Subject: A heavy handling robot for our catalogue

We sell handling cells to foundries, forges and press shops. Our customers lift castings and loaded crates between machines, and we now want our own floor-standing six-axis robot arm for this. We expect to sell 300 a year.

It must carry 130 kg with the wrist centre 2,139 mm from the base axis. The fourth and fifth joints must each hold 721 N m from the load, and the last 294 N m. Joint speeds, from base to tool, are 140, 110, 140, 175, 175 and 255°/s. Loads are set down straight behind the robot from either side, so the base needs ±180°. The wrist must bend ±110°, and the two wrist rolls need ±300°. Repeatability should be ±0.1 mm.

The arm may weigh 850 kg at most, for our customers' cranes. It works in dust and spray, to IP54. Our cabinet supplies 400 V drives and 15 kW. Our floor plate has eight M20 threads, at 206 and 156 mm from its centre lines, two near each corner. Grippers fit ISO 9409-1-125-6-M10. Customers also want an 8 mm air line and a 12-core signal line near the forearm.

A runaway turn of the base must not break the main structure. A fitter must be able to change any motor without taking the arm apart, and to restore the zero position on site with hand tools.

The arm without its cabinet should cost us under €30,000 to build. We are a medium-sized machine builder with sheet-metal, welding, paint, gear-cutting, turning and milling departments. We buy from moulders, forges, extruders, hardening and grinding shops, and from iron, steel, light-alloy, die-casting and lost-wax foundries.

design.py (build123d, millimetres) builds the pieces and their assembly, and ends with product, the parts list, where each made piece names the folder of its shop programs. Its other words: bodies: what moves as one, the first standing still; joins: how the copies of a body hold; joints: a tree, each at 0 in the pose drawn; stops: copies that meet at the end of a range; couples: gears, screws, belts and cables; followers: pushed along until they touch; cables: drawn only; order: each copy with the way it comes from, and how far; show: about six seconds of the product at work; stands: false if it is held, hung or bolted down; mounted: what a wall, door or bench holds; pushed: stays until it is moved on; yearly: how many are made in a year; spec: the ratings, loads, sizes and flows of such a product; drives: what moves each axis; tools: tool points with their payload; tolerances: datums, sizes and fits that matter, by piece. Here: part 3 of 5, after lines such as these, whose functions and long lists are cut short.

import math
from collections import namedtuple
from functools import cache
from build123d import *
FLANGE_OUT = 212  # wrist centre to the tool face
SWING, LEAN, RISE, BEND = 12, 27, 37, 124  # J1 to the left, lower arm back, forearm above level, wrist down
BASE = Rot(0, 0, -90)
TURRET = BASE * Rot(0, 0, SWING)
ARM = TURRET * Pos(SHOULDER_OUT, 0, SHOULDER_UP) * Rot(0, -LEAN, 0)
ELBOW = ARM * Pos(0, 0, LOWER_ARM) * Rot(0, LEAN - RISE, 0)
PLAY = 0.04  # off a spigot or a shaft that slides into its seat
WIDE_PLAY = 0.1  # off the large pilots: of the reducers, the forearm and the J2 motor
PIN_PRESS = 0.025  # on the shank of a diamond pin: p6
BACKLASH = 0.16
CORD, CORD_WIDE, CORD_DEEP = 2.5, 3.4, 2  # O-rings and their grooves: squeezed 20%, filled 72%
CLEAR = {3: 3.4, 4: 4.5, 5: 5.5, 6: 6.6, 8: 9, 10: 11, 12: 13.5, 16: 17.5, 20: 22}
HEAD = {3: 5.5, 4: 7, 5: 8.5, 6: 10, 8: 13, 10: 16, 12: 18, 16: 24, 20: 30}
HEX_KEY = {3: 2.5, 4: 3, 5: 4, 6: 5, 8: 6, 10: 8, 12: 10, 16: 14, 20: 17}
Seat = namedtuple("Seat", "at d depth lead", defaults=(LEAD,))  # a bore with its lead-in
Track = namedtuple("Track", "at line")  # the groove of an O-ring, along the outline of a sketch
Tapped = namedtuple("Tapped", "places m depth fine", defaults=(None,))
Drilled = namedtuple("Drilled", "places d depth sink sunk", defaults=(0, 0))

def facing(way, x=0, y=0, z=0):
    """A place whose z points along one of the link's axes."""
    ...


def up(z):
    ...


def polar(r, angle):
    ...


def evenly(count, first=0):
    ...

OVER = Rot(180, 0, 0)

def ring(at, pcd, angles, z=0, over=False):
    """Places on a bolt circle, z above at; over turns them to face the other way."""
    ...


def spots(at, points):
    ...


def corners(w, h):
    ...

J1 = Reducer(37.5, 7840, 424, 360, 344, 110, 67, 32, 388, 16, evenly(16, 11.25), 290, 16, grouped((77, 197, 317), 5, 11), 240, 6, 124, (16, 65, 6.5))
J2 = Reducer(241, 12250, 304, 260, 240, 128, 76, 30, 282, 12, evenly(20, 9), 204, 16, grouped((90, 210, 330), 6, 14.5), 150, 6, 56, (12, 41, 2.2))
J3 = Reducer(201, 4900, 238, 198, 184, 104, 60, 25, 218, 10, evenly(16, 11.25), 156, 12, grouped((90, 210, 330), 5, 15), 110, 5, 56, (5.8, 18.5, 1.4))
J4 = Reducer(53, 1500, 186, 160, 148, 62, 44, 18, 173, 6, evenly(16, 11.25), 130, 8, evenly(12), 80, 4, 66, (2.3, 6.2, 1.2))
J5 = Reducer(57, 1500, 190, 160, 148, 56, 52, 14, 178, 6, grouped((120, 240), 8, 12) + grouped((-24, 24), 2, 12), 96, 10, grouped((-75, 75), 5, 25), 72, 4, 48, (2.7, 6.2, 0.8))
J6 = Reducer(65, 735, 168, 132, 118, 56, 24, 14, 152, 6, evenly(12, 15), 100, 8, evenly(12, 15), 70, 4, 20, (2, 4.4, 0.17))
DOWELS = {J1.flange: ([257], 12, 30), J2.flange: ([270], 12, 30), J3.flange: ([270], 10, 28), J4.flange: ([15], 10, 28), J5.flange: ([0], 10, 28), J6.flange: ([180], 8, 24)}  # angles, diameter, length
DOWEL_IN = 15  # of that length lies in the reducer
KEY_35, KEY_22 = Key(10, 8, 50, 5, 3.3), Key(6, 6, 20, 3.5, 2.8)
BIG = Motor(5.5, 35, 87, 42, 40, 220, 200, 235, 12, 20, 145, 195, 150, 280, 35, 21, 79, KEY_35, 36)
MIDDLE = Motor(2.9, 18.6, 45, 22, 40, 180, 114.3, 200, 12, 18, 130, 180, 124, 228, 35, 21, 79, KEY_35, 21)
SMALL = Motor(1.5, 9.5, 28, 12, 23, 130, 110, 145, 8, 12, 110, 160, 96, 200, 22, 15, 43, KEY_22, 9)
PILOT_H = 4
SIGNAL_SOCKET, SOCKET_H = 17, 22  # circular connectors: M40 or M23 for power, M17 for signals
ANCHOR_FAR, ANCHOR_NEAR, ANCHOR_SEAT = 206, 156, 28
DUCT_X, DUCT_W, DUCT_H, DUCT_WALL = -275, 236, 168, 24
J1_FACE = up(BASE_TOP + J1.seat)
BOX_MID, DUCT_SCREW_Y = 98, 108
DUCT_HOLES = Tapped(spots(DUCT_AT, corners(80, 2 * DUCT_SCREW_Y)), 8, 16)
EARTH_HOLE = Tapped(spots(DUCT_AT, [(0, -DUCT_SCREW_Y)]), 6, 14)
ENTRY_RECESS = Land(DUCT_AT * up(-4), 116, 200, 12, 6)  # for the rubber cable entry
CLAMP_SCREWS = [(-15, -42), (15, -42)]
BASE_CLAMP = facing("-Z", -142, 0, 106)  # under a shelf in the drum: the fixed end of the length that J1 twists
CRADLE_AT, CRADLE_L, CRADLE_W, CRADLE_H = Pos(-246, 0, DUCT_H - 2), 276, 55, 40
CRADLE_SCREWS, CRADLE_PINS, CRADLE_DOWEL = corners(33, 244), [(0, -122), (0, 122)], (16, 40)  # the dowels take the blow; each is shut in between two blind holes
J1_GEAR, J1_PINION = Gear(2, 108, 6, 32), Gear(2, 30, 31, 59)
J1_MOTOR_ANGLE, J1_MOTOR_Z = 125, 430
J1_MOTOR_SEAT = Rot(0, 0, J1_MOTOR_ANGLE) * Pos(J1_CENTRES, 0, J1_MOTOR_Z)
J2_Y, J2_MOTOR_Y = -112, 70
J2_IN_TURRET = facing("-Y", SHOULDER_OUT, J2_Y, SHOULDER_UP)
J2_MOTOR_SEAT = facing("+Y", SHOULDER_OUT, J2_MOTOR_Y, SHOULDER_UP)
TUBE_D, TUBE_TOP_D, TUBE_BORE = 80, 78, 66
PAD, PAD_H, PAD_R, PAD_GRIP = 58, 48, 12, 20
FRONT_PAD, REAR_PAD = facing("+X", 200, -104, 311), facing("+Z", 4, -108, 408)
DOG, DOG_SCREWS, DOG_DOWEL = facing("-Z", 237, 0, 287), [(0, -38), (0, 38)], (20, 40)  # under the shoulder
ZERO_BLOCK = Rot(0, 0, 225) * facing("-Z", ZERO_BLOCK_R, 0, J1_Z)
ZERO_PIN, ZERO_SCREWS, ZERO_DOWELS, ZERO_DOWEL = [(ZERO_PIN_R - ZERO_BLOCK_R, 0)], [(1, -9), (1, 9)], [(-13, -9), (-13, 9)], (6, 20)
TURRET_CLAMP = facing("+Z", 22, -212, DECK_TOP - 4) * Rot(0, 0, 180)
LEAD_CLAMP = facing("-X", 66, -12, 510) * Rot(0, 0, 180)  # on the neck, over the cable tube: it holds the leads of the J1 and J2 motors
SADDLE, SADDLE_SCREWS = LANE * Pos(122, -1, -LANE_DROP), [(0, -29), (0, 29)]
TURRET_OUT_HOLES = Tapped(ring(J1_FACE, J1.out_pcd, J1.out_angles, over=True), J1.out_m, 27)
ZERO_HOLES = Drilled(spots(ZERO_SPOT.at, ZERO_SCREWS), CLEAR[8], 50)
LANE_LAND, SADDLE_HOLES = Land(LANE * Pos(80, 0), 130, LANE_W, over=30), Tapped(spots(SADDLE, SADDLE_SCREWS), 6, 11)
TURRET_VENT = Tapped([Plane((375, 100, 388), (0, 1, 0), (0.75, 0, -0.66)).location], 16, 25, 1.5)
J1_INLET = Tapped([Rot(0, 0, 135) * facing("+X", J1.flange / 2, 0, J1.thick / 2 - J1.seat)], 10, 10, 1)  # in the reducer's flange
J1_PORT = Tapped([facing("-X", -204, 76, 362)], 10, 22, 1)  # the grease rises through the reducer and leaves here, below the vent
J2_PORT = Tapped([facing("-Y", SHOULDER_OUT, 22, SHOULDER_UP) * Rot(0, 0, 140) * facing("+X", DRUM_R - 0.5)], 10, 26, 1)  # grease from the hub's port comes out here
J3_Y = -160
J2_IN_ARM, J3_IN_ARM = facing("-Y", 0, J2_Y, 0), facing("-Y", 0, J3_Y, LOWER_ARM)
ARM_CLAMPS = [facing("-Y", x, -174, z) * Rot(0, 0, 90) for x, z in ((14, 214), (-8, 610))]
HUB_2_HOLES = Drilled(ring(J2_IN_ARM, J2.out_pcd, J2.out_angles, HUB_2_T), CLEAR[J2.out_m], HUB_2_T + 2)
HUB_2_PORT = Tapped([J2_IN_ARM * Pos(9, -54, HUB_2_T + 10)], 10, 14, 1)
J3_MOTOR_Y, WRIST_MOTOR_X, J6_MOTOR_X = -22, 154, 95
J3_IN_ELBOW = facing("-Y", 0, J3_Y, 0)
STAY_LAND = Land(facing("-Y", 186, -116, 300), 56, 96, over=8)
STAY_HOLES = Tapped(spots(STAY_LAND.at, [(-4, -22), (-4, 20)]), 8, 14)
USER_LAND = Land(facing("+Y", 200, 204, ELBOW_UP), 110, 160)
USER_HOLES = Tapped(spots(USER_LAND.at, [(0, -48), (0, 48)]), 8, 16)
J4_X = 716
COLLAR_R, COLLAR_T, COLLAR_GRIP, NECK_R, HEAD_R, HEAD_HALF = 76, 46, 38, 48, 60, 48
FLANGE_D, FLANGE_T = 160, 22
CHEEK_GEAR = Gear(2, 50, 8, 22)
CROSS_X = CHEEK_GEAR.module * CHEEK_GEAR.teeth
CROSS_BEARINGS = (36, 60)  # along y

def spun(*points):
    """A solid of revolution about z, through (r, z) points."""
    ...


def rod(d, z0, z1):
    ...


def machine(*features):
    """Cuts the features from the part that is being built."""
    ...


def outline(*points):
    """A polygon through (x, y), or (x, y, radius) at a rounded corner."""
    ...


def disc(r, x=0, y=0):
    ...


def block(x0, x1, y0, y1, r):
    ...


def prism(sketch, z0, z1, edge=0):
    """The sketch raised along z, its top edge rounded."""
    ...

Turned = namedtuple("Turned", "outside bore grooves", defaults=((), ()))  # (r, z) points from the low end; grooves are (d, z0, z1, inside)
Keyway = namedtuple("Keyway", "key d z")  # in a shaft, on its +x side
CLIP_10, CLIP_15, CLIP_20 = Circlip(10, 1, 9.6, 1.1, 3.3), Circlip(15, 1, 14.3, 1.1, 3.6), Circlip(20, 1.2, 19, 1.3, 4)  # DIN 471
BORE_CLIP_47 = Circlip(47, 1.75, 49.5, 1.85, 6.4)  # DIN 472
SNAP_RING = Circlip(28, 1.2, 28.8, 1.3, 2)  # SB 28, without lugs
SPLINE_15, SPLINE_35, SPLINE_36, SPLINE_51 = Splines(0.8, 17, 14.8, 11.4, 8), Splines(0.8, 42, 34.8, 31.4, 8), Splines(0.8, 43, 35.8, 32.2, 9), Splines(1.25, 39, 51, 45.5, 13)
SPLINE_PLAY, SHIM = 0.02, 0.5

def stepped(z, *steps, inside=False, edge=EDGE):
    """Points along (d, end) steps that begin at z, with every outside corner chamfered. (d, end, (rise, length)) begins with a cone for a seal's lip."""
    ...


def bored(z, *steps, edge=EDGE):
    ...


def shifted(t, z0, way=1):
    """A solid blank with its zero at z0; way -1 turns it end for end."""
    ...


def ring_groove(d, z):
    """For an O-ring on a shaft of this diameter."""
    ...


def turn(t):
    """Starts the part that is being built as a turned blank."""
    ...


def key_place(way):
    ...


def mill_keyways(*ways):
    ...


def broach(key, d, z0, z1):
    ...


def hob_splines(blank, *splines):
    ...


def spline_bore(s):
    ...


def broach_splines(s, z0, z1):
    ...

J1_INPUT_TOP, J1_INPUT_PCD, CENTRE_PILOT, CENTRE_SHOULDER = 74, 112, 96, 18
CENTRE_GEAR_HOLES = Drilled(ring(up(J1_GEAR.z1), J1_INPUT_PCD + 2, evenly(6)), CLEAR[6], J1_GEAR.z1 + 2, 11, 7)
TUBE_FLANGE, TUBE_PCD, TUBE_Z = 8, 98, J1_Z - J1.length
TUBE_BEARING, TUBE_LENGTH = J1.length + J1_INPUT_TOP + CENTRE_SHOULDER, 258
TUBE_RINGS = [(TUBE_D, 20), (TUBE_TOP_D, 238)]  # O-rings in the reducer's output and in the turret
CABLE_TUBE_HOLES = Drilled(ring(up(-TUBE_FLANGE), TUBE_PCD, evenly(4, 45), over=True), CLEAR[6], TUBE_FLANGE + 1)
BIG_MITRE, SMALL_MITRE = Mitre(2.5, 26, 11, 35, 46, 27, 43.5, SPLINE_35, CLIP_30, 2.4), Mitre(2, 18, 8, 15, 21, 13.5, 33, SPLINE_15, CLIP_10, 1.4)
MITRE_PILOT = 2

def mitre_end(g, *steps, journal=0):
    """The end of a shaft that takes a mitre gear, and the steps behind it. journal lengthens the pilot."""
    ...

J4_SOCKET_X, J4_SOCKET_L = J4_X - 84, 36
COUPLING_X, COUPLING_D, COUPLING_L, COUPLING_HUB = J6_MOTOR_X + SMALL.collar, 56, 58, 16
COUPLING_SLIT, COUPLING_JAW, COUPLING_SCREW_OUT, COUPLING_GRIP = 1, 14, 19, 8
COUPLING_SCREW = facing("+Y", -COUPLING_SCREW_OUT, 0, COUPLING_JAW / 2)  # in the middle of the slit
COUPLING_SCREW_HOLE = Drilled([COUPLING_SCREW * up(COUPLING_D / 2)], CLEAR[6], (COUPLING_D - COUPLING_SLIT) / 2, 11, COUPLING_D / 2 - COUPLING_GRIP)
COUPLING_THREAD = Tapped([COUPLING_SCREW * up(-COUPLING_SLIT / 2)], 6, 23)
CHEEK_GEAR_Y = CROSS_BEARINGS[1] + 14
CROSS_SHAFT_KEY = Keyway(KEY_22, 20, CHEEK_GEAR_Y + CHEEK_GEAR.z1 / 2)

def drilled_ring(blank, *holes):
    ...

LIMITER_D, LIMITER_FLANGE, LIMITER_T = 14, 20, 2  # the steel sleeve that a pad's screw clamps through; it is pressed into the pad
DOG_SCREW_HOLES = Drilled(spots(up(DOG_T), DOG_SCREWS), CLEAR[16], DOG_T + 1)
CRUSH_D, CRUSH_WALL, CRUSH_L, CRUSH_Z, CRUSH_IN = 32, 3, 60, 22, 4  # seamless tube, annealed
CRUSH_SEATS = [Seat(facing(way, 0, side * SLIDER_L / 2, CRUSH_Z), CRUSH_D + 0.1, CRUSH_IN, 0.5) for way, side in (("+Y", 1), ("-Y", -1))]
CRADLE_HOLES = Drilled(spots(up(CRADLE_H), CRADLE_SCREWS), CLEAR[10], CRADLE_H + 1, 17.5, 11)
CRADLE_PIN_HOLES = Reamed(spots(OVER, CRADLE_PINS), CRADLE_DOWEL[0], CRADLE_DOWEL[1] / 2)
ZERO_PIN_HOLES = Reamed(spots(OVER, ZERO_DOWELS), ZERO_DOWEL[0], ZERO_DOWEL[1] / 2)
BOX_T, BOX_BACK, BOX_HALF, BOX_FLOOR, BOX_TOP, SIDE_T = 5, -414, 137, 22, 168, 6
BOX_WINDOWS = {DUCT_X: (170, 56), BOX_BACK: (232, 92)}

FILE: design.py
BOX_SIDE = [(DUCT_X, BOX_TOP), (DUCT_X, BOX_FLOOR, 2 * BOX_T), (BOX_BACK, BOX_FLOOR, 2 * BOX_T), (BOX_BACK, BOX_TOP)]
HOOD_T, HOOD_BACK, HOOD_LIP, HOOD_TOP = 2, -426, -466, 174
HOOD_SCREWS = [(x, z) for x in (-313, -373) for z in (46, 154)]
HOOD_PLACES = [facing(way, x, y, z) for way, y in (("-Y", -BOX_HALF), ("+Y", BOX_HALF)) for x, z in HOOD_SCREWS]
SIDE_THREADS = Tapped(spots(up(SIDE_T), HOOD_SCREWS), 6, SIDE_T + 3)
GASKET_T, GASKET_RIM, GASKET_R = 6, 16, 2  # foam under the hood, squeezed to 4
GASKET_BOX = (BOX_BACK - 4, DUCT_X - 1, HOOD_T - BOX_HALF, BOX_HALF - HOOD_T)
GASKET_WINDOW = [edge + way * GASKET_RIM for edge, way in zip(GASKET_BOX, (1, -1, 1, -1))]
PLATE_AT = facing("-X", BOX_BACK, 0, BOX_MID)
PLATE_T, PLATE_W, PLATE_H = 6, 262, 136
PLATE_SCREWS = [(x, y) for x in (-54, 54) for y in (-114, 0, 114)]
PLATE_TRACK = Track(OVER, block(-62, 62, -125, 125, 10))  # outside the screws
Socket = namedtuple("Socket", "size y length grams")
SOCKETS = {"Power socket": Socket("24 B", -47, 120, 480), "Signal socket": Socket("10 B", 71, 73, 260)}  # bulkhead housings
SOCKET_FLANGE, AIR_AT, EARTH_AT = 5, (38, 0), (-38, 0)
ENTRY_T = 5  # rubber, squeezed to 4
ENTRY_BOX = [side * size / 2 for size in (ENTRY_RECESS.w, ENTRY_RECESS.h) for side in (-1, 1)]
POWER_CABLES, ENCODER_CABLE, USER_CABLE = {"J4": 10, "J1": 13, "J2": 19, "J3": 13, "J5": 10, "J6": 10}, 7, 8  # diameters, in their order across the entry
ENTRY_GRIP = 0.5  # off each hole, so that the rubber seals on its cable
ENTRY_HOLES = [(d - ENTRY_GRIP, 11, 21 * k - 74) for k, d in enumerate([*POWER_CABLES.values(), USER_CABLE, USER_CABLE])] + [(ENCODER_CABLE - ENTRY_GRIP, -11, 15 * k - 7) for k in range(len(POWER_CABLES))]
BOARD_AT, BOARD_W, BOARD_H, BOARD_T, STANDOFF_L = Pos(-342, 0, BOX_FLOOR + 12) * Rot(0, 0, 90), 110, 60, 1.6, 12
CELL_AT, CELL_PEGS, CELL_PEG_D = (-26, -17), [(2.75, 6), (49.23, -6)], 2.64  # the cell holder's plus pin, and its pegs from there
BOARD_SCREWS, BOARD_PLUG = corners(BOARD_W - 10, BOARD_H - 10), (24, 14)
BOX_THREADS = Tapped(spots(PLATE_AT, PLATE_SCREWS), 5, BOX_T + 3)
STANDOFF_HOLES = Drilled(spots(BOARD_AT * up(BOX_T - STANDOFF_L), BOARD_SCREWS), 4.2, BOX_T + 1)
PLATE_THREADS = [
    Tapped([up(PLATE_T) * Pos(u, s.y + v) for s in SOCKETS.values() for u, v in corners(32, s.length + 10)], 4, PLATE_T + 3),
    Tapped(spots(up(PLATE_T), [AIR_AT]), 12, PLATE_T + 3, 1),
    Tapped(spots(up(PLATE_T), [EARTH_AT]), 6, PLATE_T + 3),
]
SLEEVE_D, TIGHT_SLEEVE_D = 50, 36  # the harness's sleeve in its loops, and where it lies close on turret and elbow
CLAMP_T, CLAMP_W, CLAMP_FOOT, CLAMP_BAR = 4, 50, 54, 20  # a hose band draws the bare cables, in a slit rubber liner, onto the bar
BAND_W, BAND_T, LINER_L, LINER_SQUEEZE = 12, 0.8, 54, 0.4
# Each liner's bore is just under the closest packing of its cables: 32.3 for the ten on the arm, 32 for the four of J1 and J2, 42.3 for all 14 in the base.
Liner = namedtuple("Liner", "name bore wall band")  # band: the smallest size that its hose band closes to
ARM_LINER, BASE_LINER = Liner("Clamp liner", 31.8, 12, 50), Liner("Bundle liner", 42, 5, 40)
STAY_T = 8
STAY_AT = facing("-Y", 0, STAY_LAND.at.position.Y, 0)
STAY_OUTLINE = [(214, 258, 8), (214, 410, 12), (128, 410, 20), (52, 296, 20), (52, 198, 10), (118, 198, 10), (150, 258, 12)]
STAY_CLAMP = Pos(112, 374, STAY_T) * Rot(0, 0, 56)
STAY_THREADS = Tapped(spots(STAY_CLAMP, CLAMP_SCREWS), 8, STAY_T + 3)
USER_T, USER_X, USER_Y, USER_LOW, USER_HIGH = 3, 270, USER_LAND.at.position.Y, 155, 400
USER_FACE = [(USER_Y - USER_T, USER_LOW), (124, USER_LOW, 6), (156, 222, 60), (156, 290, 60), (104, 378, 8), (104, USER_HIGH, 6), (USER_Y - USER_T, USER_HIGH)]  # y, z
USER_FOOT = [(USER_X - USER_T, USER_LOW), (USER_X - 14, USER_LOW, 6), (182, 192, 10), (182, 318, 10), (USER_X - 14, USER_HIGH, 6), (USER_X - USER_T, USER_HIGH)]  # x, z
USER_PORTS = Drilled([facing("+X", USER_X + USER_T, y, 368) for y in (146, 180)], 12.2, USER_T + 1)


def make_box_frame():
    t, front, back = BOX_T, DUCT_X, BOX_BACK
    with BuildPart() as frame:
        with BuildSketch(Plane.XZ):
            add(outline(*BOX_SIDE, (back + t, BOX_TOP), (back + t, BOX_FLOOR + t, t), (front - t, BOX_FLOOR + t, t), (front - t, BOX_TOP)))
        extrude(amount=BOX_HALF - SIDE_T, both=True)
        for x, (w, h) in BOX_WINDOWS.items():
            with BuildSketch(Plane.YZ.offset(x)):
                with Locations((0, BOX_MID)):
                    RectangleRounded(w, h, 6)
            extrude(amount=t + 1, both=True, mode=Mode.SUBTRACT)
        machine(*[Drilled([at * up(t) for at in holes.places], CLEAR[holes.m], t) for holes in (DUCT_HOLES, EARTH_HOLE)], BOX_THREADS, STANDOFF_HOLES)
    return frame.part


def make_box_side():
    with BuildPart() as side:
        with BuildSketch():
            add(outline(*BOX_SIDE))
        extrude(amount=SIDE_T)
        machine(SIDE_THREADS)
    return side.part


def make_hood_gasket():
    with BuildPart() as gasket:
        with BuildSketch():
            add(block(*GASKET_BOX, GASKET_R))
            add(block(*GASKET_WINDOW, GASKET_R), mode=Mode.SUBTRACT)
        extrude(amount=GASKET_T)
    return gasket.part


def make_cable_entry():
    with BuildPart() as entry:
        with BuildSketch():
            add(block(*ENTRY_BOX, ENTRY_RECESS.r))
            for d, x, y in ENTRY_HOLES:
                with Locations((x, y)):
                    Circle(d / 2, mode=Mode.SUBTRACT)
        extrude(amount=ENTRY_T)
    return entry.part


def make_box_hood():
    t, half = HOOD_T, BOX_HALF + HOOD_T
    with BuildPart() as hood:
        with BuildSketch(Plane.YZ.offset(HOOD_BACK)):
            add(outline((-half, BOX_FLOOR), (-half, HOOD_TOP, 2 * t), (half, HOOD_TOP, 2 * t), (half, BOX_FLOOR), (half - t, BOX_FLOOR), (half - t, HOOD_TOP - t, t), (t - half, HOOD_TOP - t, t), (t - half, BOX_FLOOR)))
        extrude(amount=DUCT_X - 1 - HOOD_BACK)
        with BuildSketch(Plane.XY.offset(HOOD_TOP - t)):  # the lip shelters the plugs
            add(outline((HOOD_BACK, 3 * t - half), (HOOD_LIP, 3 * t - half, 8), (HOOD_LIP, half - 3 * t, 8), (HOOD_BACK, half - 3 * t)))
        extrude(amount=t)
        machine(Drilled([at * up(t) for at in HOOD_PLACES], CLEAR[6], t + 1))
    return hood.part


def plate_outline():
    with BuildSketch() as flat:
        RectangleRounded(PLATE_H, PLATE_W, 5)
        for s in SOCKETS.values():
            with Locations((0, s.y)):
                RectangleRounded(36, s.length - 8, 8, mode=Mode.SUBTRACT)
        with Locations(*PLATE_SCREWS):
            Circle(CLEAR[5] / 2, mode=Mode.SUBTRACT)
    return flat.sketch


def make_connector_plate():
    with BuildPart() as plate:
        add(prism(plate_outline(), 0, PLATE_T))
        machine(PLATE_TRACK, *PLATE_THREADS)
    return plate.part


def clamp_outline():
    with BuildSketch() as flat:
        add(block(-CLAMP_W / 2, CLAMP_W / 2, -CLAMP_FOOT, CLAMP_BAR / 2, 4))
        add(block(-BAND_W / 2 - 1.5, BAND_W / 2 + 1.5, -CLAMP_BAR / 2 - 9, -CLAMP_BAR / 2, 1), mode=Mode.SUBTRACT)
        with Locations(*CLAMP_SCREWS):
            Circle(CLEAR[8] / 2, mode=Mode.SUBTRACT)
    return flat.sketch


def make_harness_clamp():
    with BuildPart() as clamp:
        with BuildSketch():
            add(clamp_outline())
        extrude(amount=CLAMP_T)
    return clamp.part


def stay_outline():
    with BuildSketch() as flat:
        add(outline(*STAY_OUTLINE))
        with Locations(*[(at.position.X, at.position.Z) for at in STAY_HOLES.places]):
            Circle(CLEAR[8] / 2, mode=Mode.SUBTRACT)
        with Locations(STAY_CLAMP * Pos(0, 10, -STAY_T)):
            RectangleRounded(BAND_W + 6, 52, 3, mode=Mode.SUBTRACT)  # room for the hose band
    return flat.sketch


def make_harness_stay():
    with BuildPart() as stay:
        with BuildSketch():
            add(stay_outline())
        extrude(amount=STAY_T)
        machine(STAY_THREADS)
    return stay.part


def make_user_bracket():
    t = USER_T
    with BuildPart() as bracket:
        with BuildSketch(Plane.YZ.offset(USER_X)):
            add(outline(*USER_FACE))
        extrude(amount=t)
        with BuildSketch(Plane.XZ.offset(-USER_Y - t)):
            add(outline(*USER_FOOT))
        extrude(amount=t)
        with BuildSketch(Plane.XY.offset(USER_LOW)):
            with Locations((USER_X - t, USER_Y - t)):
                Circle(2 * t)
                Circle(t, mode=Mode.SUBTRACT)
                Rectangle(2 * t, 2 * t, align=(Align.MIN, Align.MIN), mode=Mode.INTERSECT)
        extrude(amount=USER_HIGH - USER_LOW)
        machine(Drilled([at * up(t) for at in USER_HOLES.places], CLEAR[8], t + 1), USER_PORTS)
    return bracket.part


def make_battery_board():
    with BuildPart() as board:
        with BuildSketch():
            Rectangle(BOARD_W, BOARD_H)
            with Locations(*BOARD_SCREWS):
                Circle(1.6, mode=Mode.SUBTRACT)
            with Locations(*spots(Pos(CELL_AT), CELL_PEGS)):
                Circle(CELL_PEG_D / 2, mode=Mode.SUBTRACT)
        extrude(amount=BOARD_T)
    return board.part


# ---------------------------------------------------------------- bought reducers
THROUGH_GRIP = {J1.flange: 46, J5.flange: 26}  # these two outputs are screwed through from behind
INPUTS = {  # outside steps from the back, bore (0 if solid)
    J1.flange: ((-62, (J1.shaft, -40), (J1.shaft + 8, -30), (J1.shaft, J1_INPUT_TOP), (CENTRE_PILOT - PLAY, J1_INPUT_TOP + 4)), 86),
    J4.flange: ((J4_SOCKET_X - J4_X, (J4.shaft, -36), (J4.shaft + 8, -26), (J4.shaft, -4)), 40),
    J5.flange: ((-60, (J5.shaft, -36), (J5.shaft + 8, -26), (J5.shaft, 0)), 0),
    J6.flange: ((-50, (J6.shaft, -34), (J6.shaft + 8, -24), (J6.shaft, -8)), 0),
}
# J2 and J3 have no input shaft of their own. Their input gear comes loose, and sits on the motor's shaft with a key and a draw bolt;
# only its teeth touch the reducer, so their backlash takes up what the two seats are out of line. The teeth aren't drawn
INPUT_GEARS = {J2.flange: J2_MOTOR_Y - J2_Y - BIG.collar - 20, J3.flange: J3_MOTOR_Y - J3_Y - MIDDLE.collar - 20}  # length from the motor's collar
INPUT_SOCKET, INPUT_GRIP, INPUT_ROOM = 60, 14, 1  # depth of the bore, the web that the bolt draws, and the room all round
J6_APEX = CROSS_X - FLANGE_OUT + FLANGE_T
J1_INPUT_HOLES = Tapped(ring(up(J1_INPUT_TOP), J1_INPUT_PCD + 2, evenly(6)), 6, 13)
J1_TUBE_HOLES = Tapped(ring(up(-J1.length), TUBE_PCD, evenly(4, 45), over=True), 6, 15)


def case_ring(r):
    """Bore and height of the O-ring on a reducer's spigot."""
    return r.body - 2 * CORD_DEEP, (r.thick - r.seat + 10 if r is J5 else -r.seat - 10)


COVER_RING = -J5.seat - 4.5  # a second one, under the round cover


def output_ring(r):
    """J5's screws stand in the oil, so its ring lies outside them."""
    return r.out_pcd + 14 if r is J5 else r.pilot + 10, CORD / 2 - CORD_DEEP


def output_holes(r):
    if r.flange in THROUGH_GRIP:
        return Drilled(ring(up(-r.length), r.out_pcd, r.out_angles, over=True)[::-1], CLEAR[r.out_m], r.length + 1, HEAD[r.out_m] + 2, r.length - THROUGH_GRIP[r.flange])
    return Tapped(ring(Location(), r.out_pcd, r.out_angles), r.out_m, 1.5 * r.out_m + 6)


def pin_ring(r):
    return -0.7 * r.length, -0.45 * r.length


def make_reducer_case(r):
    low, high = pin_ring(r)
    bore, rings, end = r.carrier + 0.2, [case_ring(r)[1], *[COVER_RING] * (r is J5)], (6 if r is J1 else 2)
    back, end_plate = (-5 - r.length, [(r.shaft + 0.2, -1 - r.length)]) if r is J5 else (2 - r.length, [])
    outside = stepped(back, (r.body - WIDE_PLAY, -r.seat), (r.flange, r.thick - r.seat), (r.body - WIDE_PLAY, -end))
    with BuildPart() as case:
        turn(Turned(outside, bored(back, *end_plate, (bore, low), (bore - 6, high), (bore, -end)), [ring_groove(r.body, z) for z in rings]))
        machine(Drilled(ring(up(r.thick - r.seat), r.case_pcd, r.case_angles), CLEAR[r.case_m], r.thick))
        if end_plate:  # it steadies the input shaft, and lets the output's screws pass
            machine(Drilled(ring(up(back), r.out_pcd, [a - BEND for a in r.out_angles], over=True), HEAD[r.out_m] + 2, 5))
        if r is J1:
            machine(J1_INLET, Drilled(J1_INLET.places, 6, (r.flange - bore) / 2 + 4))
    return case.part


def make_reducer_output(r):
    low, high = pin_ring(r)
    if r.flange in INPUT_GEARS:
        bore = [(r.shaft + 2 * INPUT_ROOM, r.pilot_h)]
    else:
        (_, *steps), _ = INPUTS[r.flange]
        k = max(range(len(steps)), key=lambda n: steps[n][0])
        bore = [(r.shaft + 0.2, steps[k - 1][1] - 0.05), (r.shaft + 8.2, steps[k][1] + 0.05), (r.shaft + 0.2, r.pilot_h)]
    ring_r = (output_ring(r)[0] + CORD) / 2
    with BuildPart() as output:
        turn(Turned(stepped(-r.length, (r.carrier, low - 0.05), (r.carrier - 6, high + 0.05), (r.carrier, 0), (r.pilot - (WIDE_PLAY if r.pilot > 100 else PLAY), r.pilot_h)), bored(-r.length, *([(TUBE_D + PLAY, -66)] if r is J1 else []), *bore)))
        add(spun(*[(ring_r + x * CORD_WIDE / 2, z) for x, z in ((-1, 0), (1, 0), (1, -CORD_DEEP), (-1, -CORD_DEEP))]), mode=Mode.SUBTRACT)
        angles, dowel, _ = DOWELS[r.flange]
        machine(output_holes(r), Drilled(ring(Location(), r.out_pcd, angles), dowel + PLAY, DOWEL_IN + 0.5), *([J1_TUBE_HOLES] if r is J1 else []))
    return output.part


def make_reducer_input(r):
    (z0, *steps), bore = INPUTS[r.flange]
    outside = stepped(z0, *steps, edge=0.3)
    blank = Turned(outside, bored(z0, (bore, steps[-1][1])) if bore else ())
    if r is J5:
        end = shifted(mitre_end(BIG_MITRE, (r.shaft, HEAD_HALF)), HEAD_HALF, -1)
        blank = end._replace(outside=outside[:-2] + end.outside[2:])
    elif r is J6:
        end = shifted(mitre_end(SMALL_MITRE, (r.shaft, z0 - J6_APEX)), J6_APEX)
        blank = end._replace(outside=end.outside[:-2] + outside[2:])
    with BuildPart() as shaft:
        turn(blank)
        if r is J1:
            machine(J1_INPUT_HOLES)
        elif r is J5 or r is J6:
            hob_splines(blank, (BIG_MITRE if r is J5 else SMALL_MITRE).splines)
        else:
            machine(Seat(up(z0) * OVER, 50, J4_SOCKET_L, 0.5))
            broach(KEY_22, 50, z0, z0 + 26)
    return shaft.part


def make_input_gear(r, m):
    length = INPUT_GEARS[r.flange]
    with BuildPart() as gear:
        turn(Turned(stepped(0, (r.shaft, length)), bored(0, (m.shaft, INPUT_SOCKET), (CLEAR[m.m], INPUT_SOCKET + INPUT_GRIP), (HEAD[m.m] + 2, length))))
        broach(m.key, m.shaft, 0, INPUT_SOCKET)
    return gear.part


# ---------------------------------------------------------------- bought motors
def motor_keyway(m):
    return Keyway(m.key, m.shaft, (m.collar + m.tip) / 2)


def end_hole(m):
    return Tapped([up(m.tip)], m.m, 2 * m.m + 4)


def power_socket(m):
    return facing("+X", m.square / 2, 0, 25 - m.stator)


def signal_socket(m):
    return facing("+X", m.cap_d / 2, 0, -(m.brake + m.cap) / 2)


def motor_section(m):
    """A square with its corners hollowed for the screws."""
    with BuildSketch() as flat:
        Rectangle(m.square, m.square)
        with PolarLocations(m.pcd / 2 + 20, 4, 45):
            SlotCenterToCenter(40, HEAD[m.m] + 8, mode=Mode.SUBTRACT)
    return flat.sketch


def add_socket(at, d):
    with Locations(at):
        add(spun((0, -2), (d / 2 + 3, -2), (d / 2 + 3, 3), (d / 2, 3), (d / 2, SOCKET_H), (d / 2 - 2, SOCKET_H), (d / 2 - 2, 10), (0, 10)))


def make_motor_stator(m):
    journal, core, ring_r = m.shaft + 10, m.square * 0.5, (m.pilot + 3 + CORD) / 2
    with BuildPart() as stator:
        with BuildSketch():
            RectangleRounded(m.square, m.square, m.square / 11)
        extrude(amount=-m.flange)
        add(prism(motor_section(m), -m.stator, -m.flange))
        add(spun(*stepped(-1, (m.pilot - (WIDE_PLAY if m is BIG else PLAY), PILOT_H))[1:], (0, PILOT_H), (0, -0.5)))
        add_socket(power_socket(m), m.socket)
        add([rod(journal + 0.1, -m.stator, PILOT_H), rod(core + 1, -m.stator, -m.flange - 6)], mode=Mode.SUBTRACT)
        add(spun(*[(ring_r + x * CORD_WIDE / 2, z) for x, z in ((-1, 0), (1, 0), (1, -CORD_DEEP), (-1, -CORD_DEEP))]), mode=Mode.SUBTRACT)
        machine(Drilled(ring(Location(), m.pcd, evenly(4, 45)), CLEAR[m.m], m.flange))
    return stator.part


def make_motor_rotor(m):
    journal, core, disc_z = m.shaft + 10, m.square * 0.5, -m.stator - 20
    steps = [(10, -m.brake - 2), (journal, disc_z), (0.62 * m.square, disc_z + 4), (journal, 0.05 - m.stator), (core, -m.flange - 6.05), (journal, m.collar), (m.shaft - 0.01, m.tip)]
    with BuildPart() as rotor:
        turn(Turned(stepped(-m.brake - 18, *steps, edge=0.3)))
        mill_keyways(motor_keyway(m))
        machine(end_hole(m))
    return rotor.part


def make_motor_brake(m):
    disc_z = -m.stator - 20
    with BuildPart() as brake:
        add(prism(motor_section(m), -m.brake, -m.stator))
        add([rod(m.shaft + 10.1, -m.brake, -m.stator), rod(0.62 * m.square + 2, disc_z - 0.2, disc_z + 4.2)], mode=Mode.SUBTRACT)
    return brake.part


def make_motor_encoder(m):
    with BuildPart() as cap:
        with BuildSketch(Plane.XY.offset(-m.cap)):
            RectangleRounded(m.cap_d, m.cap_d, m.cap_d / 7)
        extrude(amount=m.cap - m.brake)
        chamfer(cap.edges().group_by(Axis.Z)[0], 2)
        add_socket(signal_socket(m), SIGNAL_SOCKET)
        add(rod(0.6 * m.cap_d, -m.brake - 24, -m.brake), mode=Mode.SUBTRACT)
    return cap.part


PLUG_L = {40: 96, 23: 78, SIGNAL_SOCKET: 52}


def make_plug(d):
    """A straight cable plug with its coupling nut; z = 0 is the socket's end."""
    length = PLUG_L[d]
    return spun((d / 2, -12), (d / 2 + 5, -12), (d / 2 + 5, 10), (d / 2 + 2, 12), (d / 2 + 2, length - 26), (d / 2 + 4, length - 24), (d / 2 + 4, length - 10), (d / 2 - 3, length), (0, length), (0, 0), (d / 2, 0))


ANGLED_AT = facing("+Y", z=34)  # the outlet of an angled plug


def make_angled_plug(d):
    with BuildPart() as plug:
        add(spun((d / 2, -12), (d / 2 + 5, -12), (d / 2 + 5, 8), (d / 2 + 3, 10), (d / 2 + 3, 52), (d / 2 - 4, 59), (0, 59), (0, 0), (d / 2, 0)))
        with Locations(ANGLED_AT):
            add(spun((0, 0), (d / 2, 0), (d / 2, PLUG_L[d] - 26), (d / 2 + 2, PLUG_L[d] - 24), (d / 2 + 2, PLUG_L[d] - 10), (d / 2 - 3, PLUG_L[d]), (0, PLUG_L[d])))
    return plug.part


# ---------------------------------------------------------------- standard parts
def make_screw(m, length):
    """ISO 4762."""
    head, chamfer_z = HEAD[m] / 2, min(0.6, 0.1 * m)
    with BuildPart() as screw:
        add(spun((0, -length), (m / 2 - chamfer_z, -length), (m / 2, chamfer_z - length), (m / 2, 0), (head, 0), (head, 0.9 * m), (head - 0.1 * m, m), (0, m)))
        with BuildSketch(Plane.XY.offset(m)):
            RegularPolygon(HEX_KEY[m] / 2, 6, major_radius=False)
        extrude(amount=-0.55 * m, mode=Mode.SUBTRACT)
    return screw.part


ANCHOR_WASHER = (21, 37, 3)  # ISO 7089
EARTH_WASHER, EARTH_TEETH = (6.4, 11, 0.7), 8  # DIN 6797 A
BONDED_SEALS = {5: (5.7, 9, 1), 6: (6.7, 11, 1)}  # under screws that stand inside an O-ring
END_WASHERS = {8: (9, 28, 3), 12: (13.5, 44, 4)}  # DIN 440: bore, outside, thickness
WIDE_WASHER = (5.3, 15, 1.2)  # ISO 7093
WASHERS = {8: (8.4, 16, 1.6), 12: (13, 24, 2.5)}  # ISO 7089, 300 HV, under heads on cast aluminium


def make_anchor_screw():
    """M20 x 70. What lies in the foundation is left out."""
    return make_screw(20, ANCHOR_SEAT + ANCHOR_WASHER[2])


def make_washer(bore, d, t):
    return spun((bore / 2, 0), (d / 2, 0), (d / 2, t), (bore / 2, t))


def make_dowel(d, length, oversize=0):
    return drilled_ring(Turned(stepped(0, (d + oversize, length), edge=1)))


def make_diamond_pin(d, length):
    """Its head is relieved along x, toward the pilot, so that it clocks the joint and leaves the centring to the pilot"""
    across, along = 0.37 * d, 0.64 * d
    with BuildPart() as pin:
        turn(Turned(stepped(0, (d, DOWEL_IN), (d + PIN_PRESS, length), edge=1)))
        with BuildSketch():
            Circle(d)
            Polygon((across, 0), (0, along), (-across, 0), (0, -along), mode=Mode.SUBTRACT)
        extrude(amount=DOWEL_IN, mode=Mode.SUBTRACT)
    return pin.part


def make_key(key):
    with BuildPart() as bar:
        with BuildSketch():
            SlotOverall(key.length, key.b)
        extrude(amount=key.h)
    return bar.part


def make_circlip(clip):
    r, way = clip.groove / 2, (-1 if clip.groove > clip.d else 1)
    with BuildPart() as ring_:
        with BuildSketch():
            Circle(max(r, r + way * 0.65 * clip.lug))
            Circle(min(r, r + way * 0.65 * clip.lug), mode=Mode.SUBTRACT)
            with Locations((-r - way * clip.lug / 2, 0)):
                RectangleRounded(clip.lug - 0.6, 2.4 * clip.lug, 0.2 * clip.lug) if way > 0 else RectangleRounded(clip.lug - 2.6, 2.4 * clip.lug, 0.2 * clip.lug)
                Rectangle(3 * clip.lug, 0.5 * clip.lug, mode=Mode.SUBTRACT)
        extrude(amount=clip.thick)
    return ring_.part


def make_snap_ring():
    r = SNAP_RING.groove / 2
    with BuildPart() as ring_:
        with BuildSketch():
            Circle(r)
            Circle(r - SNAP_RING.lug, mode=Mode.SUBTRACT)
            with Locations((-r, 0)):
                Rectangle(8, 5, mode=Mode.SUBTRACT)
        extrude(amount=SNAP_RING.thick)
    return ring_.part


def make_o_ring(bore):
    with BuildPart() as ring_:
        Torus((bore + CORD) / 2, CORD / 2)
    return ring_.part


def make_laid_ring(track):
    """An O-ring that follows its groove."""
    line = track.line.wire()
    with BuildPart() as ring_:
        with BuildSketch(Plane(line @ 0, z_dir=line % 0)):
            Circle(CORD / 2)
        sweep(path=line)
    return ring_.part


BEARINGS = {  # bore, outside, width, grams; all are open, so that the oil passes them
    6902: (15, 28, 7, 16), 6204: (20, 47, 14, 106), 6207: (35, 72, 17, 290), 6307: (35, 80, 21, 460),
    6909: (45, 68, 12, 130), 6914: (70, 100, 16, 340), 6816: (80, 100, 10, 150),
}
SEALS = {18: (24, 3), 38: (50, 7), 55: (72, 8), 80: (100, 7)}  # shaft: outside, width
SEAL_GRIP = 0.08  # their rubber case stands over its bore
PORT_PLUG = (10, 1, 7)  # thread, height above the face, length in it


def make_bearing_ring(number, outer):
    """One ring of a ball bearing; the outer ring is drawn with the balls' room."""
    bore, outside, width, _ = BEARINGS[number]
    split = bore + 0.32 * (outside - bore)
    low, high = (split + 0.1, outside) if outer else (bore, split)
    return drilled_ring(Turned(stepped(0, (high, width), edge=0.3), bored(0, (low, width), edge=0.3)))


NEEDLE_BEARING_BORE = 18  # shaft diameter, inside the needles
NEEDLE_BEARING_OD = 24  # outside diameter, once pressed in
NEEDLE_BEARING_L = 12  # width
NEEDLE_BEARING_NEEDLE = 2  # needle diameter
NEEDLE_BEARING_N = 24  # needles
NEEDLE_BEARING_WALL = 1.0  # cup wall


def make_needle_bearing_cup():
    with BuildPart() as cup:
        Cylinder(NEEDLE_BEARING_OD / 2, NEEDLE_BEARING_L)
        fillet(cup.edges().filter_by(GeomType.CIRCLE), 0.8 * NEEDLE_BEARING_WALL)  # drawn and rolled over
        Cylinder(NEEDLE_BEARING_OD / 2 - NEEDLE_BEARING_WALL, NEEDLE_BEARING_L - 2 * NEEDLE_BEARING_WALL, mode=Mode.SUBTRACT)
        Cylinder(NEEDLE_BEARING_BORE / 2 + 0.2 * NEEDLE_BEARING_NEEDLE, NEEDLE_BEARING_L, mode=Mode.SUBTRACT)  # the lips keep the cage in
    return Pos(0, 0, NEEDLE_BEARING_L / 2) * cup.part


def make_needle_bearing_needles():
    middle, room = (NEEDLE_BEARING_BORE + NEEDLE_BEARING_NEEDLE) / 2, NEEDLE_BEARING_L - 2 * NEEDLE_BEARING_WALL
    with BuildPart() as needles:
        Cylinder(middle + 0.25 * NEEDLE_BEARING_NEEDLE, room - 0.2)  # the cage
        Cylinder(middle - 0.2 * NEEDLE_BEARING_NEEDLE, room, mode=Mode.SUBTRACT)
        with PolarLocations(middle, NEEDLE_BEARING_N):
            Cylinder(NEEDLE_BEARING_NEEDLE / 2 - 0.01, room - 0.4 * NEEDLE_BEARING_NEEDLE - 0.6)
    return Pos(0, 0, NEEDLE_BEARING_L / 2) * needles.part


def make_lip_seal(shaft):
    outside, width = SEALS[shaft]
    r, h = shaft / 2, (outside + SEAL_GRIP - shaft) / 2
    case = [(0.93, 0), (1, 0.1), (1, 0.9), (0.93, 1), (0.76, 1), (0.72, 0.28)]
    lip = [(0.3, 0.28), (0.36, 0.6), (0.36, 0.9), (0.23, 0.95), (0, 0.72), (0.2, 0.28), (0.22, 0)]
    return spun(*[(r + a * h, b * width) for a, b in case], *[(r + a * width, b * width) for a, b in lip])


def make_mitre_gear(g):
    """A hardened stock mitre gear with a splined bore and straight teeth, one of them on +x. The apex is the origin and the back lies toward +z."""
    cone, pitch = g.module * g.teeth / math.sqrt(2), math.radians(45)
    base = math.asin(math.sin(pitch) * math.cos(math.radians(20)))
    tip, root = pitch + math.atan(g.module / cone), pitch - math.atan(1.25 * g.module / cone)

    def involute(a):
        a = max(a, base)
        return math.degrees(math.acos(math.cos(a) / math.cos(base)) / math.sin(base) - math.acos(math.tan(base) / math.tan(a)))

    def half(a):
        return 90 / g.teeth - math.degrees(BACKLASH / 2 / (g.module * g.teeth)) + involute(pitch) - involute(a)

    def at(distance, a):
        """(r, z) at the cone angle a, on the back cone that crosses the pitch line at this distance."""
        return tuple(distance / math.cos(a - pitch) * f(a) for f in (math.sin, math.cos))

    flank = [root, *(max(base, root + 0.01) + (tip - max(base, root + 0.01)) * k / 3 for k in range(4))]
    star = [polar(math.tan(a), tooth + side * half(a)) for tooth in evenly(g.teeth) for side in (-1, 1) for a in flank[::-side]]
    toe, heel = at(cone - g.face, root - 0.01), at(cone, root - 0.04)
    splined = g.back - MITRE_PILOT - g.splines.run_out + 1
    throat = [(g.bore / 2, splined), (spline_bore(g.splines) / 2, splined), (spline_bore(g.splines) / 2, g.front)]
    with BuildPart() as gear:
        for z in (g.front - 6, g.back + 1):
            with BuildSketch(Plane.XY.offset(z)):
                Polygon(*[(x * z, y * z) for x, y in star], align=None)
        loft(ruled=True)
        add(spun(*throat, (toe[0], g.front), toe, at(cone - g.face, tip + 0.02), at(cone, tip + 0.02), heel, (g.hub / 2, heel[1]), (g.hub / 2, g.back), (g.bore / 2 + 0.4, g.back), (g.bore / 2, g.back - 0.4)), mode=Mode.INTERSECT)
        broach_splines(g.splines, g.front - 1, splined)
    return gear.part


def make_coupling():
    """Two hubs joined by a steel bellows, which takes 0.2 mm of offset with 75 N. The bellows is drawn with a thick wall."""
    keyed, far = SMALL.tip - SMALL.collar, COUPLING_L - COUPLING_HUB
    folds = [(COUPLING_D - 9, z, z + 2, False) for z in range(COUPLING_HUB, far, 4)]
    with BuildPart() as coupling:
        turn(Turned(stepped(0, (COUPLING_D, COUPLING_L)), bored(0, (SMALL.shaft, keyed), (COUPLING_D - 12, far), (spline_bore(SPLINE_15), COUPLING_L)), folds))
        broach(SMALL.key, SMALL.shaft, 0, keyed)
        broach_splines(SPLINE_15, far, COUPLING_L)
        Box(COUPLING_D, COUPLING_SLIT, COUPLING_JAW + COUPLING_SLIT, align=(Align.MAX, Align.CENTER, Align.MIN), mode=Mode.SUBTRACT)
        with Locations((0, 0, COUPLING_JAW)):  # a cut half way across frees the jaw under the screw's head
            Box(2 * COUPLING_D, COUPLING_D, COUPLING_SLIT, align=(Align.CENTER, Align.MIN, Align.MIN), mode=Mode.SUBTRACT)
        machine(COUPLING_SCREW_HOLE, COUPLING_THREAD)
    return coupling.part

def make_port_plug(d, proud, length):
    """A taper plug that seals in its thread."""
    with BuildPart() as plug:
        add(rod(d, -length, proud))
        with BuildSketch(Plane.XY.offset(proud)):
            RegularPolygon(d / 4, 6, major_radius=False)
        extrude(amount=-d / 2.5, mode=Mode.SUBTRACT)
    return plug.part


def make_vent_plug():
    with BuildPart() as plug:
        add(rod(16, -14, 6))
        with BuildSketch(Plane.XY.offset(6)):
            RegularPolygon(13.5, 6, major_radius=False)
        extrude(amount=12)
    return plug.part


def make_standoff():
    return spun((1.5, 0), (2.1, 0), (2.1, STANDOFF_L), (1.5, STANDOFF_L))


def make_panel_fitting(bore):
    """A push-in air fitting or a signal socket, screwed into a sheet."""
    return spun((bore / 2, -18), (5, -18), (5, -8), (6, -8), (6, 0), (8.5, 0), (8.5, 6), (7, 6), (7, 20), (bore / 2, 20))


def make_panel_nut():
    with BuildPart() as nut:
        with BuildSketch():
            RegularPolygon(17 / 2, 6, major_radius=False)
            Circle(6, mode=Mode.SUBTRACT)
        extrude(amount=4)
    return nut.part


def make_limiter():
    r, flange = LIMITER_D / 2, LIMITER_FLANGE / 2
    return spun((5.25, 0), (r, 0), (r, PAD_GRIP), (flange, PAD_GRIP), (flange, PAD_GRIP + LIMITER_T), (5.25, PAD_GRIP + LIMITER_T))


def clamped_r(liner):
    """The radius that the band draws a liner to."""
    return liner.bore / 2 + liner.wall - LINER_SQUEEZE


def clamp_axis(liner):
    return facing("+X", 0, 0, CLAMP_T + clamped_r(liner))


def make_clamp_liner(liner):
    """Drawn at its free thickness, into the band and the bar."""
    r, half = liner.bore / 2, LINER_L / 2
    return spun((r, -half), (r + liner.wall, -half), (r + liner.wall, half), (r, half))


def make_hose_band(liner):
    """A worm-drive band round the liner and the clamp's bar, which lies toward -x."""
    r = clamped_r(liner)
    with BuildPart() as band:
        with BuildSketch():
            for grow, mode in ((BAND_T, Mode.ADD), (0, Mode.SUBTRACT)):
                x, y = -r - CLAMP_T - grow, CLAMP_BAR / 2 + 0.4 * grow
                u, v = polar(r + grow, math.degrees(math.atan2(y, x) - math.acos((r + grow) / math.hypot(x, y))))
                add(disc(r + grow) + outline((u, v), (x, y), (x, -y), (u, -v)), mode=mode)
        extrude(amount=BAND_W / 2, both=True)
        with Locations(Rot(0, 0, 70) * facing("+Y", r + 5.4)):
            add(spun((0, -11), (5, -11), (5, 8), (3.5, 8), (3.5, 13), (0, 13)))  # the worm in its housing
    return band.part


SADDLE_T = 1.5


def make_saddle():
    """Drawn 1 closer than the sleeve, which it presses onto the dome."""
    r = TIGHT_SLEEVE_D / 2
    with BuildPart() as saddle:
        with BuildSketch(Plane.YZ):
            Rectangle(2 * SADDLE_SCREWS[1][1] + 16, SADDLE_T, align=(Align.CENTER, Align.MIN))
            SlotCenterToCenter(2 * r - 2, 2 * (r + SADDLE_T), rotation=90)
            SlotCenterToCenter(2 * r - 2, 2 * r, rotation=90, mode=Mode.SUBTRACT)
            Rectangle(4 * r, 4 * r, align=(Align.CENTER, Align.MAX), mode=Mode.SUBTRACT)
        extrude(amount=10, both=True)
        machine(Drilled(spots(up(SADDLE_T), SADDLE_SCREWS), CLEAR[6], SADDLE_T))
    return saddle.part


def make_tube_bush():
    """Guards the cables from the tube's end; z = 0 is that end."""
    r = TUBE_BORE / 2
    return spun((r - 3, -14), (r - 1, -14), (r + 0.2, -12), (r + 0.2, 0), (r + 5, 0), (r + 5, 3), (r, 3), (r - 3, 0))


def make_earth_washer():
    """Its twisted teeth bite through the paint. They are drawn pressed flat."""
    bore, d, t = EARTH_WASHER
    with BuildPart() as washer:
        with BuildSketch():
            Circle(d / 2)
            Circle(bore / 2, mode=Mode.SUBTRACT)
            with PolarLocations(d / 2, EARTH_TEETH):
                Rectangle(2.4, 1.6, mode=Mode.SUBTRACT)
        extrude(amount=t)
    return washer.part


LUG_T, LUG_END, LUG_D = 1.7, 18, 5.5


def make_earth_lug():
    with BuildPart() as lug:
        with BuildSketch():
            Circle(5)
            with Locations((5.5, 0)):
                Rectangle(11, LUG_D)
            Circle(3.2, mode=Mode.SUBTRACT)
        extrude(amount=LUG_T)
        with Locations(facing("+X", 0, 0, LUG_D / 2 + 0.05)):
            add(rod(LUG_D, LUG_END - 8, LUG_END))
            add(rod(3.8, LUG_END - 6.5, LUG_END), mode=Mode.SUBTRACT)
    return lug.part


def make_base_socket(s):
    with BuildPart() as socket:
        with BuildSketch():
            RectangleRounded(43, s.length + 20, 4)
            with Locations(*corners(32, s.length + 10)):
                Circle(CLEAR[4] / 2, mode=Mode.SUBTRACT)
        extrude(amount=SOCKET_FLANGE)
        with BuildSketch():
            RectangleRounded(43, s.length, 5)
        extrude(amount=29)
        with BuildSketch():  # the contact insert
            RectangleRounded(34, s.length - 15, 7)
        extrude(amount=-16)
        with BuildSketch(Plane.XY.offset(29)):
            RectangleRounded(36, s.length - 7, 3)
            with Locations((16, 0)):
                Rectangle(6, 8, mode=Mode.SUBTRACT)  # its key
        extrude(amount=-14, mode=Mode.SUBTRACT)
    return socket.part


# ---------------------------------------------------------------- where each copy stands, in the order of assembly
PLACES, BODIES, JOINS, ORDER = {}, {"base": []}, [], []


def xyz(v):
    return [round(c, 4) + 0.0 for c in v]


def z_of(at):
    return Plane(at).z_dir


def fit(name, body, *places):
    """Enters copies of a piece on a body, and returns their names."""
    first = len(PLACES.setdefault(name, []))
    PLACES[name] += places
    names = [f"{name}-{first + k + 1}" for k in range(len(places))]
    BODIES.setdefault(body, []).extend(names)
    return names


def newest(name):
    return f"{name}-{len(PLACES[name])}"


def step(copies, at, travel):
    """The copies come along the z of this place: from above it, or from below if travel is negative."""
    return {"put": copies, "from": xyz(z_of(at) * math.copysign(1, travel)), "travel": abs(travel)}


def put(name, body, at, travel, **joined):
    copy = fit(name, body, at)
    JOINS.extend([copy[0], newest(other), how] for how, other in joined.items())
    return step(copy, at, travel)


def group(name, steps, at, travel):
    """Builds the steps aside, and returns the step that brings them in."""
    ORDER.append({"group": name, "steps": steps})
    return step(["@" + name], at, travel)


def screws(m, length, body, frame, places, z=0, name="Screw", travel=0):
    seats = [frame * at * up(z) for at in places]
    return step(fit(f"{name} M{m}x{length}", body, *seats), seats[0], travel or length + 2)


def by_path(first, *moves):
    """The step, with further straight moves on the way out."""
    return {"put": first["put"], "path": [xyz(Vector(first["from"]) * first["travel"]), *map(xyz, moves)]}


def key(way, body, shaft):
    return put(f"Key {way.key.b}x{way.key.length}", body, shaft * key_place(way), way.key.shaft_depth + 0.5)


def circlip(clip, body, frame, face, way, travel):
    return put(f"{'Bore' if clip.groove > clip.d else 'Shaft'} circlip {clip.d}", body, frame * up(min(face, face + way * clip.thick)), way * travel)


def bearing(number, inner, outer, at, travel, *seats):
    """inner and outer are the bodies that carry its rings; seats are the copies that they are pressed on and into."""
    rings = fit(f"Bearing {number} inner", inner, at) + fit(f"Bearing {number} outer", outer, at)
    JOINS.extend([ring_, seat, "press"] for ring_, seat in zip(rings, seats))
    return step(rings, at, travel)


def needle_bearing(at):
    cup = put("Needle bearing cup", "J5 tube", at, 30, press="J5 tube")
    return cup | {"put": cup["put"] + fit("Needle bearing needles", "J6 rotor", at)}


def o_ring(bore, body, at, travel):
    return put(f"O-ring {bore:g}", body, at, travel)


def grease_plugs(body, frame, holes):
    return step(fit("Grease plug", body, *[frame * at for at in holes.places]), frame * holes.places[0], 12)


def oil_plugs(body, frame, holes):
    return [put("Oil plug", body, frame * at, 12) for at in holes.places]


def sealed_screws(m, length, body, frame, places):
    seats = [frame * at for at in places]
    return [step(fit(f"Bonded seal {m}", body, *seats), seats[0], 8), screws(m, length, body, frame, places, BONDED_SEALS[m][2])]


def laid_ring(name, body, frame, track):
    return put(name, body, frame * track.at * up(CORD / 2 - CORD_DEEP), 10)


def dowels(r, body, face, link):
    """The diamond pin that is pressed into the link on a reducer's output."""
    angles, d, length = DOWELS[r.flange]
    return [put(f"Dowel {d}x{length}", body, face * Rot(0, 0, a) * Pos(r.out_pcd / 2, 0, -DOWEL_IN), DOWEL_IN - length - 3, press=link) for a in angles]


def reducer(axis, r, case, output, shaft=None):
    """A reducer with its two O-rings; case, output and shaft are (body, place)."""
    unit = [copy for part, where in (("case", case), ("output", output), ("input", shaft)) if where for copy in fit(f"{axis} reducer {part}", *where)]
    (case_bore, case_z), (face_bore, face_z) = case_ring(r), output_ring(r)
    return [{"put": unit}, o_ring(case_bore, case[0], case[1] * up(case_z), 120 if r is J5 else -120), o_ring(face_bore, output[0], output[1] * up(face_z), 100)]


def case_screws(r, length, body, frame, name="Screw"):
    return screws(r.case_m, length, body, frame, ring(Location(), r.case_pcd, r.case_angles), r.thick - r.seat, name)


MOTORS = {}  # axis: (motor, body, place of its stator, place of its encoder)


def motor(axis, m, body, seat, sockets, shaft=0, pinion=None, coupled=False, encoder=0, travel=110):
    """A motor with its key and its pinion, coupling or input gear, then its four screws. sockets, shaft and encoder are turns about its axis."""
    fixed, turning, rotor = seat * OVER * Rot(0, 0, sockets), seat * OVER * Rot(0, 0, shaft), f"{axis} rotor"
    cap, hub = fixed * Rot(0, 0, encoder), turning * up(m.collar)
    MOTORS[axis] = m, body, fixed, cap
    unit = [copy for part, at in (("stator", fixed), ("brake", fixed), ("encoder", cap)) for copy in fit(f"Motor {m.square} {part}", body, at)] + fit(f"Motor {m.square} rotor", rotor, turning)
    steps = [{"put": unit}, o_ring(m.pilot + 3, body, fixed * up(CORD / 2 - CORD_DEEP), 90), key(motor_keyway(m), rotor, turning)]
    if coupled:  # slid up to the collar; its screw, class 12.9, is tightened to 15 N m
        steps += [
            put("Coupling", rotor, hub, 35, clamp=f"Motor {m.square} rotor"),
            screws(COUPLING_THREAD.m, 20, rotor, hub, [COUPLING_SCREW], COUPLING_GRIP, travel=40),
        ]
    elif pinion:  # the length of its hub
        steps += [
            put(f"{axis} pinion", rotor, hub, 62),
            put(f"End washer {m.m}", rotor, hub * up(pinion), 16),
            screws(m.m, 25 if m.m == 12 else 20, rotor, hub, [up(pinion + END_WASHERS[m.m][2])], travel=36),
        ]
    else:
        steps += [put(f"{axis} reducer input", rotor, hub, 62), screws(m.m, 35, rotor, hub, [up(INPUT_SOCKET + INPUT_GRIP)], travel=110)]
    return [group(f"{axis} motor", steps, seat, travel), screws(m.m, 35 if m.m == 12 else 25, body, seat, ring(Location(), m.pcd, evenly(4, 45)), m.flange)]


def mitre(g, body, apex):
    """A mitre gear between its shims, and the circlip; apex has its z toward the gear's back."""
    return [
        put(f"Shim {g.bore}", body, apex * up(g.back), -26),
        put(f"Mitre gear {g.teeth}", body, apex, -26),
        put(f"Shim {g.clip.d}", body, apex * up(g.front - SHIM), -8),
        circlip(g.clip, body, apex, g.front - SHIM, -1, 8),
    ]


def stop_pad(body, at):
    return [put("Stop pad", body, at, 20), put("Pad sleeve", body, at, 52, press="Stop pad"), screws(10, 35, body, at, [up(PAD_GRIP + LIMITER_T)], travel=40)]


def harness_clamp(body, at, size=ARM_LINER, length=16, screw="Screw"):
    """The slit liner and the band open, so the finished harness is laid in."""
    steps = [put("Harness clamp", body, at, 20), screws(8, length, body, at, spots(up(CLAMP_T), CLAMP_SCREWS), name=screw)]
    liner, band = (fit(name, body, at * clamp_axis(size)) for name in (size.name, f"Hose band {size.band}"))
    JOINS.extend([band[0], other, "clamp"] for other in (liner[0], newest("Harness clamp")))
    return [*steps, step(liner, at, 20), {"put": band, "in_place": "threaded"}]


def pins(size, body, places, piece):
    """Dowels pressed half their length into a piece; each place has its z pointing out of that piece."""
    d, length = size
    return [put(f"Dowel {d}x{length}", body, at * up(-length / 2), length / 2 + 2, press=piece) for at in places]


def cross_shaft(body, carrier, at, housing):
    """A cross shaft of the J6 train with its bearings and mitre gear."""
    return group(body, [
        put("Cross shaft", body, at, 10),
        bearing(6204, body, carrier, at * up(CROSS_BEARINGS[0]), -45, newest("Cross shaft"), housing),
        bearing(6204, body, carrier, at * up(CROSS_BEARINGS[1]), 45, newest("Cross shaft"), housing),
        *mitre(SMALL_MITRE, body, at),
    ], at, 100)


def cheek_gear(body, carrier, at):
    return [
        circlip(BORE_CLIP_47, carrier, at, CHEEK_GEAR_Y, 1, 40),
        by_path(key(CROSS_SHAFT_KEY, body, at), z_of(at) * 40),
        put("Cheek gear", body, at * up(CHEEK_GEAR_Y), 40),
        circlip(CLIP_20, body, at, CHEEK_GEAR_Y + CHEEK_GEAR.z1, 1, 12),
    ]


# Every screw from M5 is set with a thread locker that seals; those of the reducers are class 12.9. On aluminium they are tightened
# to 9 kN (M6), 24 kN (M8), 36 kN (M10) and 45 kN (M12): under 180 MPa on the castings, and 205 MPa on the round cover.
# Base and J1
J1_OUT, J1_IN = TURRET * J1_FACE, TURRET * J1_FACE * Rot(0, 0, J1_MOTOR_ANGLE)
TUBE_AT = TURRET * up(TUBE_Z)
CRADLE = BASE * CRADLE_AT


def tube_ring(d, z):
    return o_ring(d - 2 * CORD_DEEP, "turret", TUBE_AT * up(z), TUBE_LENGTH - z + 10)


ORDER += [
    put("Base", "base", BASE, 10),
    group("J1 stop", [
        put("Stop cradle", "base", CRADLE, 10),
        *pins(CRADLE_DOWEL, "base", [CRADLE * at for at in CRADLE_PIN_HOLES.places], "Stop cradle"),
        group("slider", [
            put("Stop slider", "stop slider", CRADLE, 10),
            *[put("Crush tube", "stop slider", CRADLE * seat.at * up(-CRUSH_IN), 10, glue="Stop slider") for seat in CRUSH_SEATS],
        ], CRADLE, -70),
    ], CRADLE, 60),
    screws(10, 50, "base", CRADLE, CRADLE_HOLES.places, -CRADLE_HOLES.sunk),
    group("J1 reducer", [
        *reducer("J1", J1, ("base", BASE * J1_FACE), ("turret", J1_OUT), ("J1 input", J1_IN)),
        group("cable tube", [put("Cable tube", "turret", TUBE_AT, 10), tube_ring(*TUBE_RINGS[0]), put("Tube bush", "turret", TUBE_AT * up(-TUBE_FLANGE) * OVER, 20, press="Cable tube")], TUBE_AT, -270),
        screws(6, 20, "turret", TUBE_AT, CABLE_TUBE_HOLES.places),
        put("Centre gear", "J1 input", J1_IN * up(J1_INPUT_TOP), 90),
        screws(6, 35, "J1 input", J1_IN * up(J1_INPUT_TOP), CENTRE_GEAR_HOLES.places, -CENTRE_GEAR_HOLES.sunk),
        bearing(6816, "turret", "J1 input", TUBE_AT * up(TUBE_BEARING), 70, "Cable tube-1", "Centre gear-1"),
        tube_ring(*TUBE_RINGS[1]),
    ], BASE, 80),
    case_screws(J1, 55, "base", BASE * J1_FACE, "Painted screw"),
    grease_plugs("base", BASE * J1_FACE, J1_INLET),
    group("turret", [
        put("Turret", "turret", TURRET, 10),
        *dowels(J1, "turret", J1_OUT, "Turret"),
        group("stop dog", [put("Stop dog", "turret", TURRET * DOG, 30), *pins(DOG_DOWEL, "turret", [TURRET * DOG * OVER], "Stop dog")], TURRET * DOG, 30),
        screws(16, 55, "turret", TURRET * DOG, DOG_SCREW_HOLES.places, name="Painted screw"),
    ], TURRET, 200),
    screws(16, 70, "turret", TURRET, TURRET_OUT_HOLES.places, THROUGH_GRIP[J1.flange]),  # from below: the base stands on an open trestle
    *harness_clamp("base", BASE * BASE_CLAMP, BASE_LINER),
    put("Tube bush", "turret", TUBE_AT * up(TUBE_LENGTH), 20, press="Cable tube"),
    *harness_clamp("turret", TURRET * LEAD_CLAMP),
    *motor("J1", MIDDLE, "turret", TURRET * J1_MOTOR_SEAT, -90, 180 / J1_PINION.teeth, J1_PINION.z1),
    put("Vent plug", "turret", TURRET * TURRET_VENT.places[0], 20),
    grease_plugs("turret", TURRET, J1_PORT),
    grease_plugs("turret", TURRET, J2_PORT),
    group("zeroing block", [put("Zeroing block", "turret", TURRET * ZERO_BLOCK, 20), *pins(ZERO_DOWEL, "turret", [TURRET * ZERO_BLOCK * at for at in ZERO_PIN_HOLES.places], "Zeroing block")], TURRET * ZERO_BLOCK, 20),
    screws(8, 60, "turret", TURRET, ZERO_HOLES.places),
    put("Harness saddle", "turret", TURRET * SADDLE, 40),
    screws(6, 10, "turret", TURRET, SADDLE_HOLES.places, SADDLE_T),
    *stop_pad("turret", TURRET * FRONT_PAD),
    *stop_pad("turret", TURRET * REAR_PAD),
    *harness_clamp("turret", TURRET * TURRET_CLAMP),
]

# J2 and the lower arm
J2_CASE, J2_OUT = TURRET * J2_IN_TURRET, ARM * J2_IN_ARM
ORDER += [
    group("J2 reducer", reducer("J2", J2, ("turret", J2_CASE), ("lower arm", J2_OUT)), J2_CASE, 120),
    case_screws(J2, 50, "turret", J2_CASE),
    *motor("J2", BIG, "turret", TURRET * J2_MOTOR_SEAT, 180, travel=240),
    group("lower arm", [put("Lower arm", "lower arm", ARM, 10), *dowels(J2, "lower arm", J2_OUT, "Lower arm"), *dowels(J3, "lower arm", ARM * J3_IN_ARM, "Lower arm")], J2_OUT, 120),
    screws(16, 55, "lower arm", ARM, HUB_2_HOLES.places),
    grease_plugs("lower arm", ARM, HUB_2_PORT),
    *[s for at in ARM_CLAMPS for s in harness_clamp("lower arm", ARM * at)],
]

# J3 and the elbow housing
J3_CASE, J3_OUT = ELBOW * J3_IN_ELBOW, ARM * J3_IN_ARM
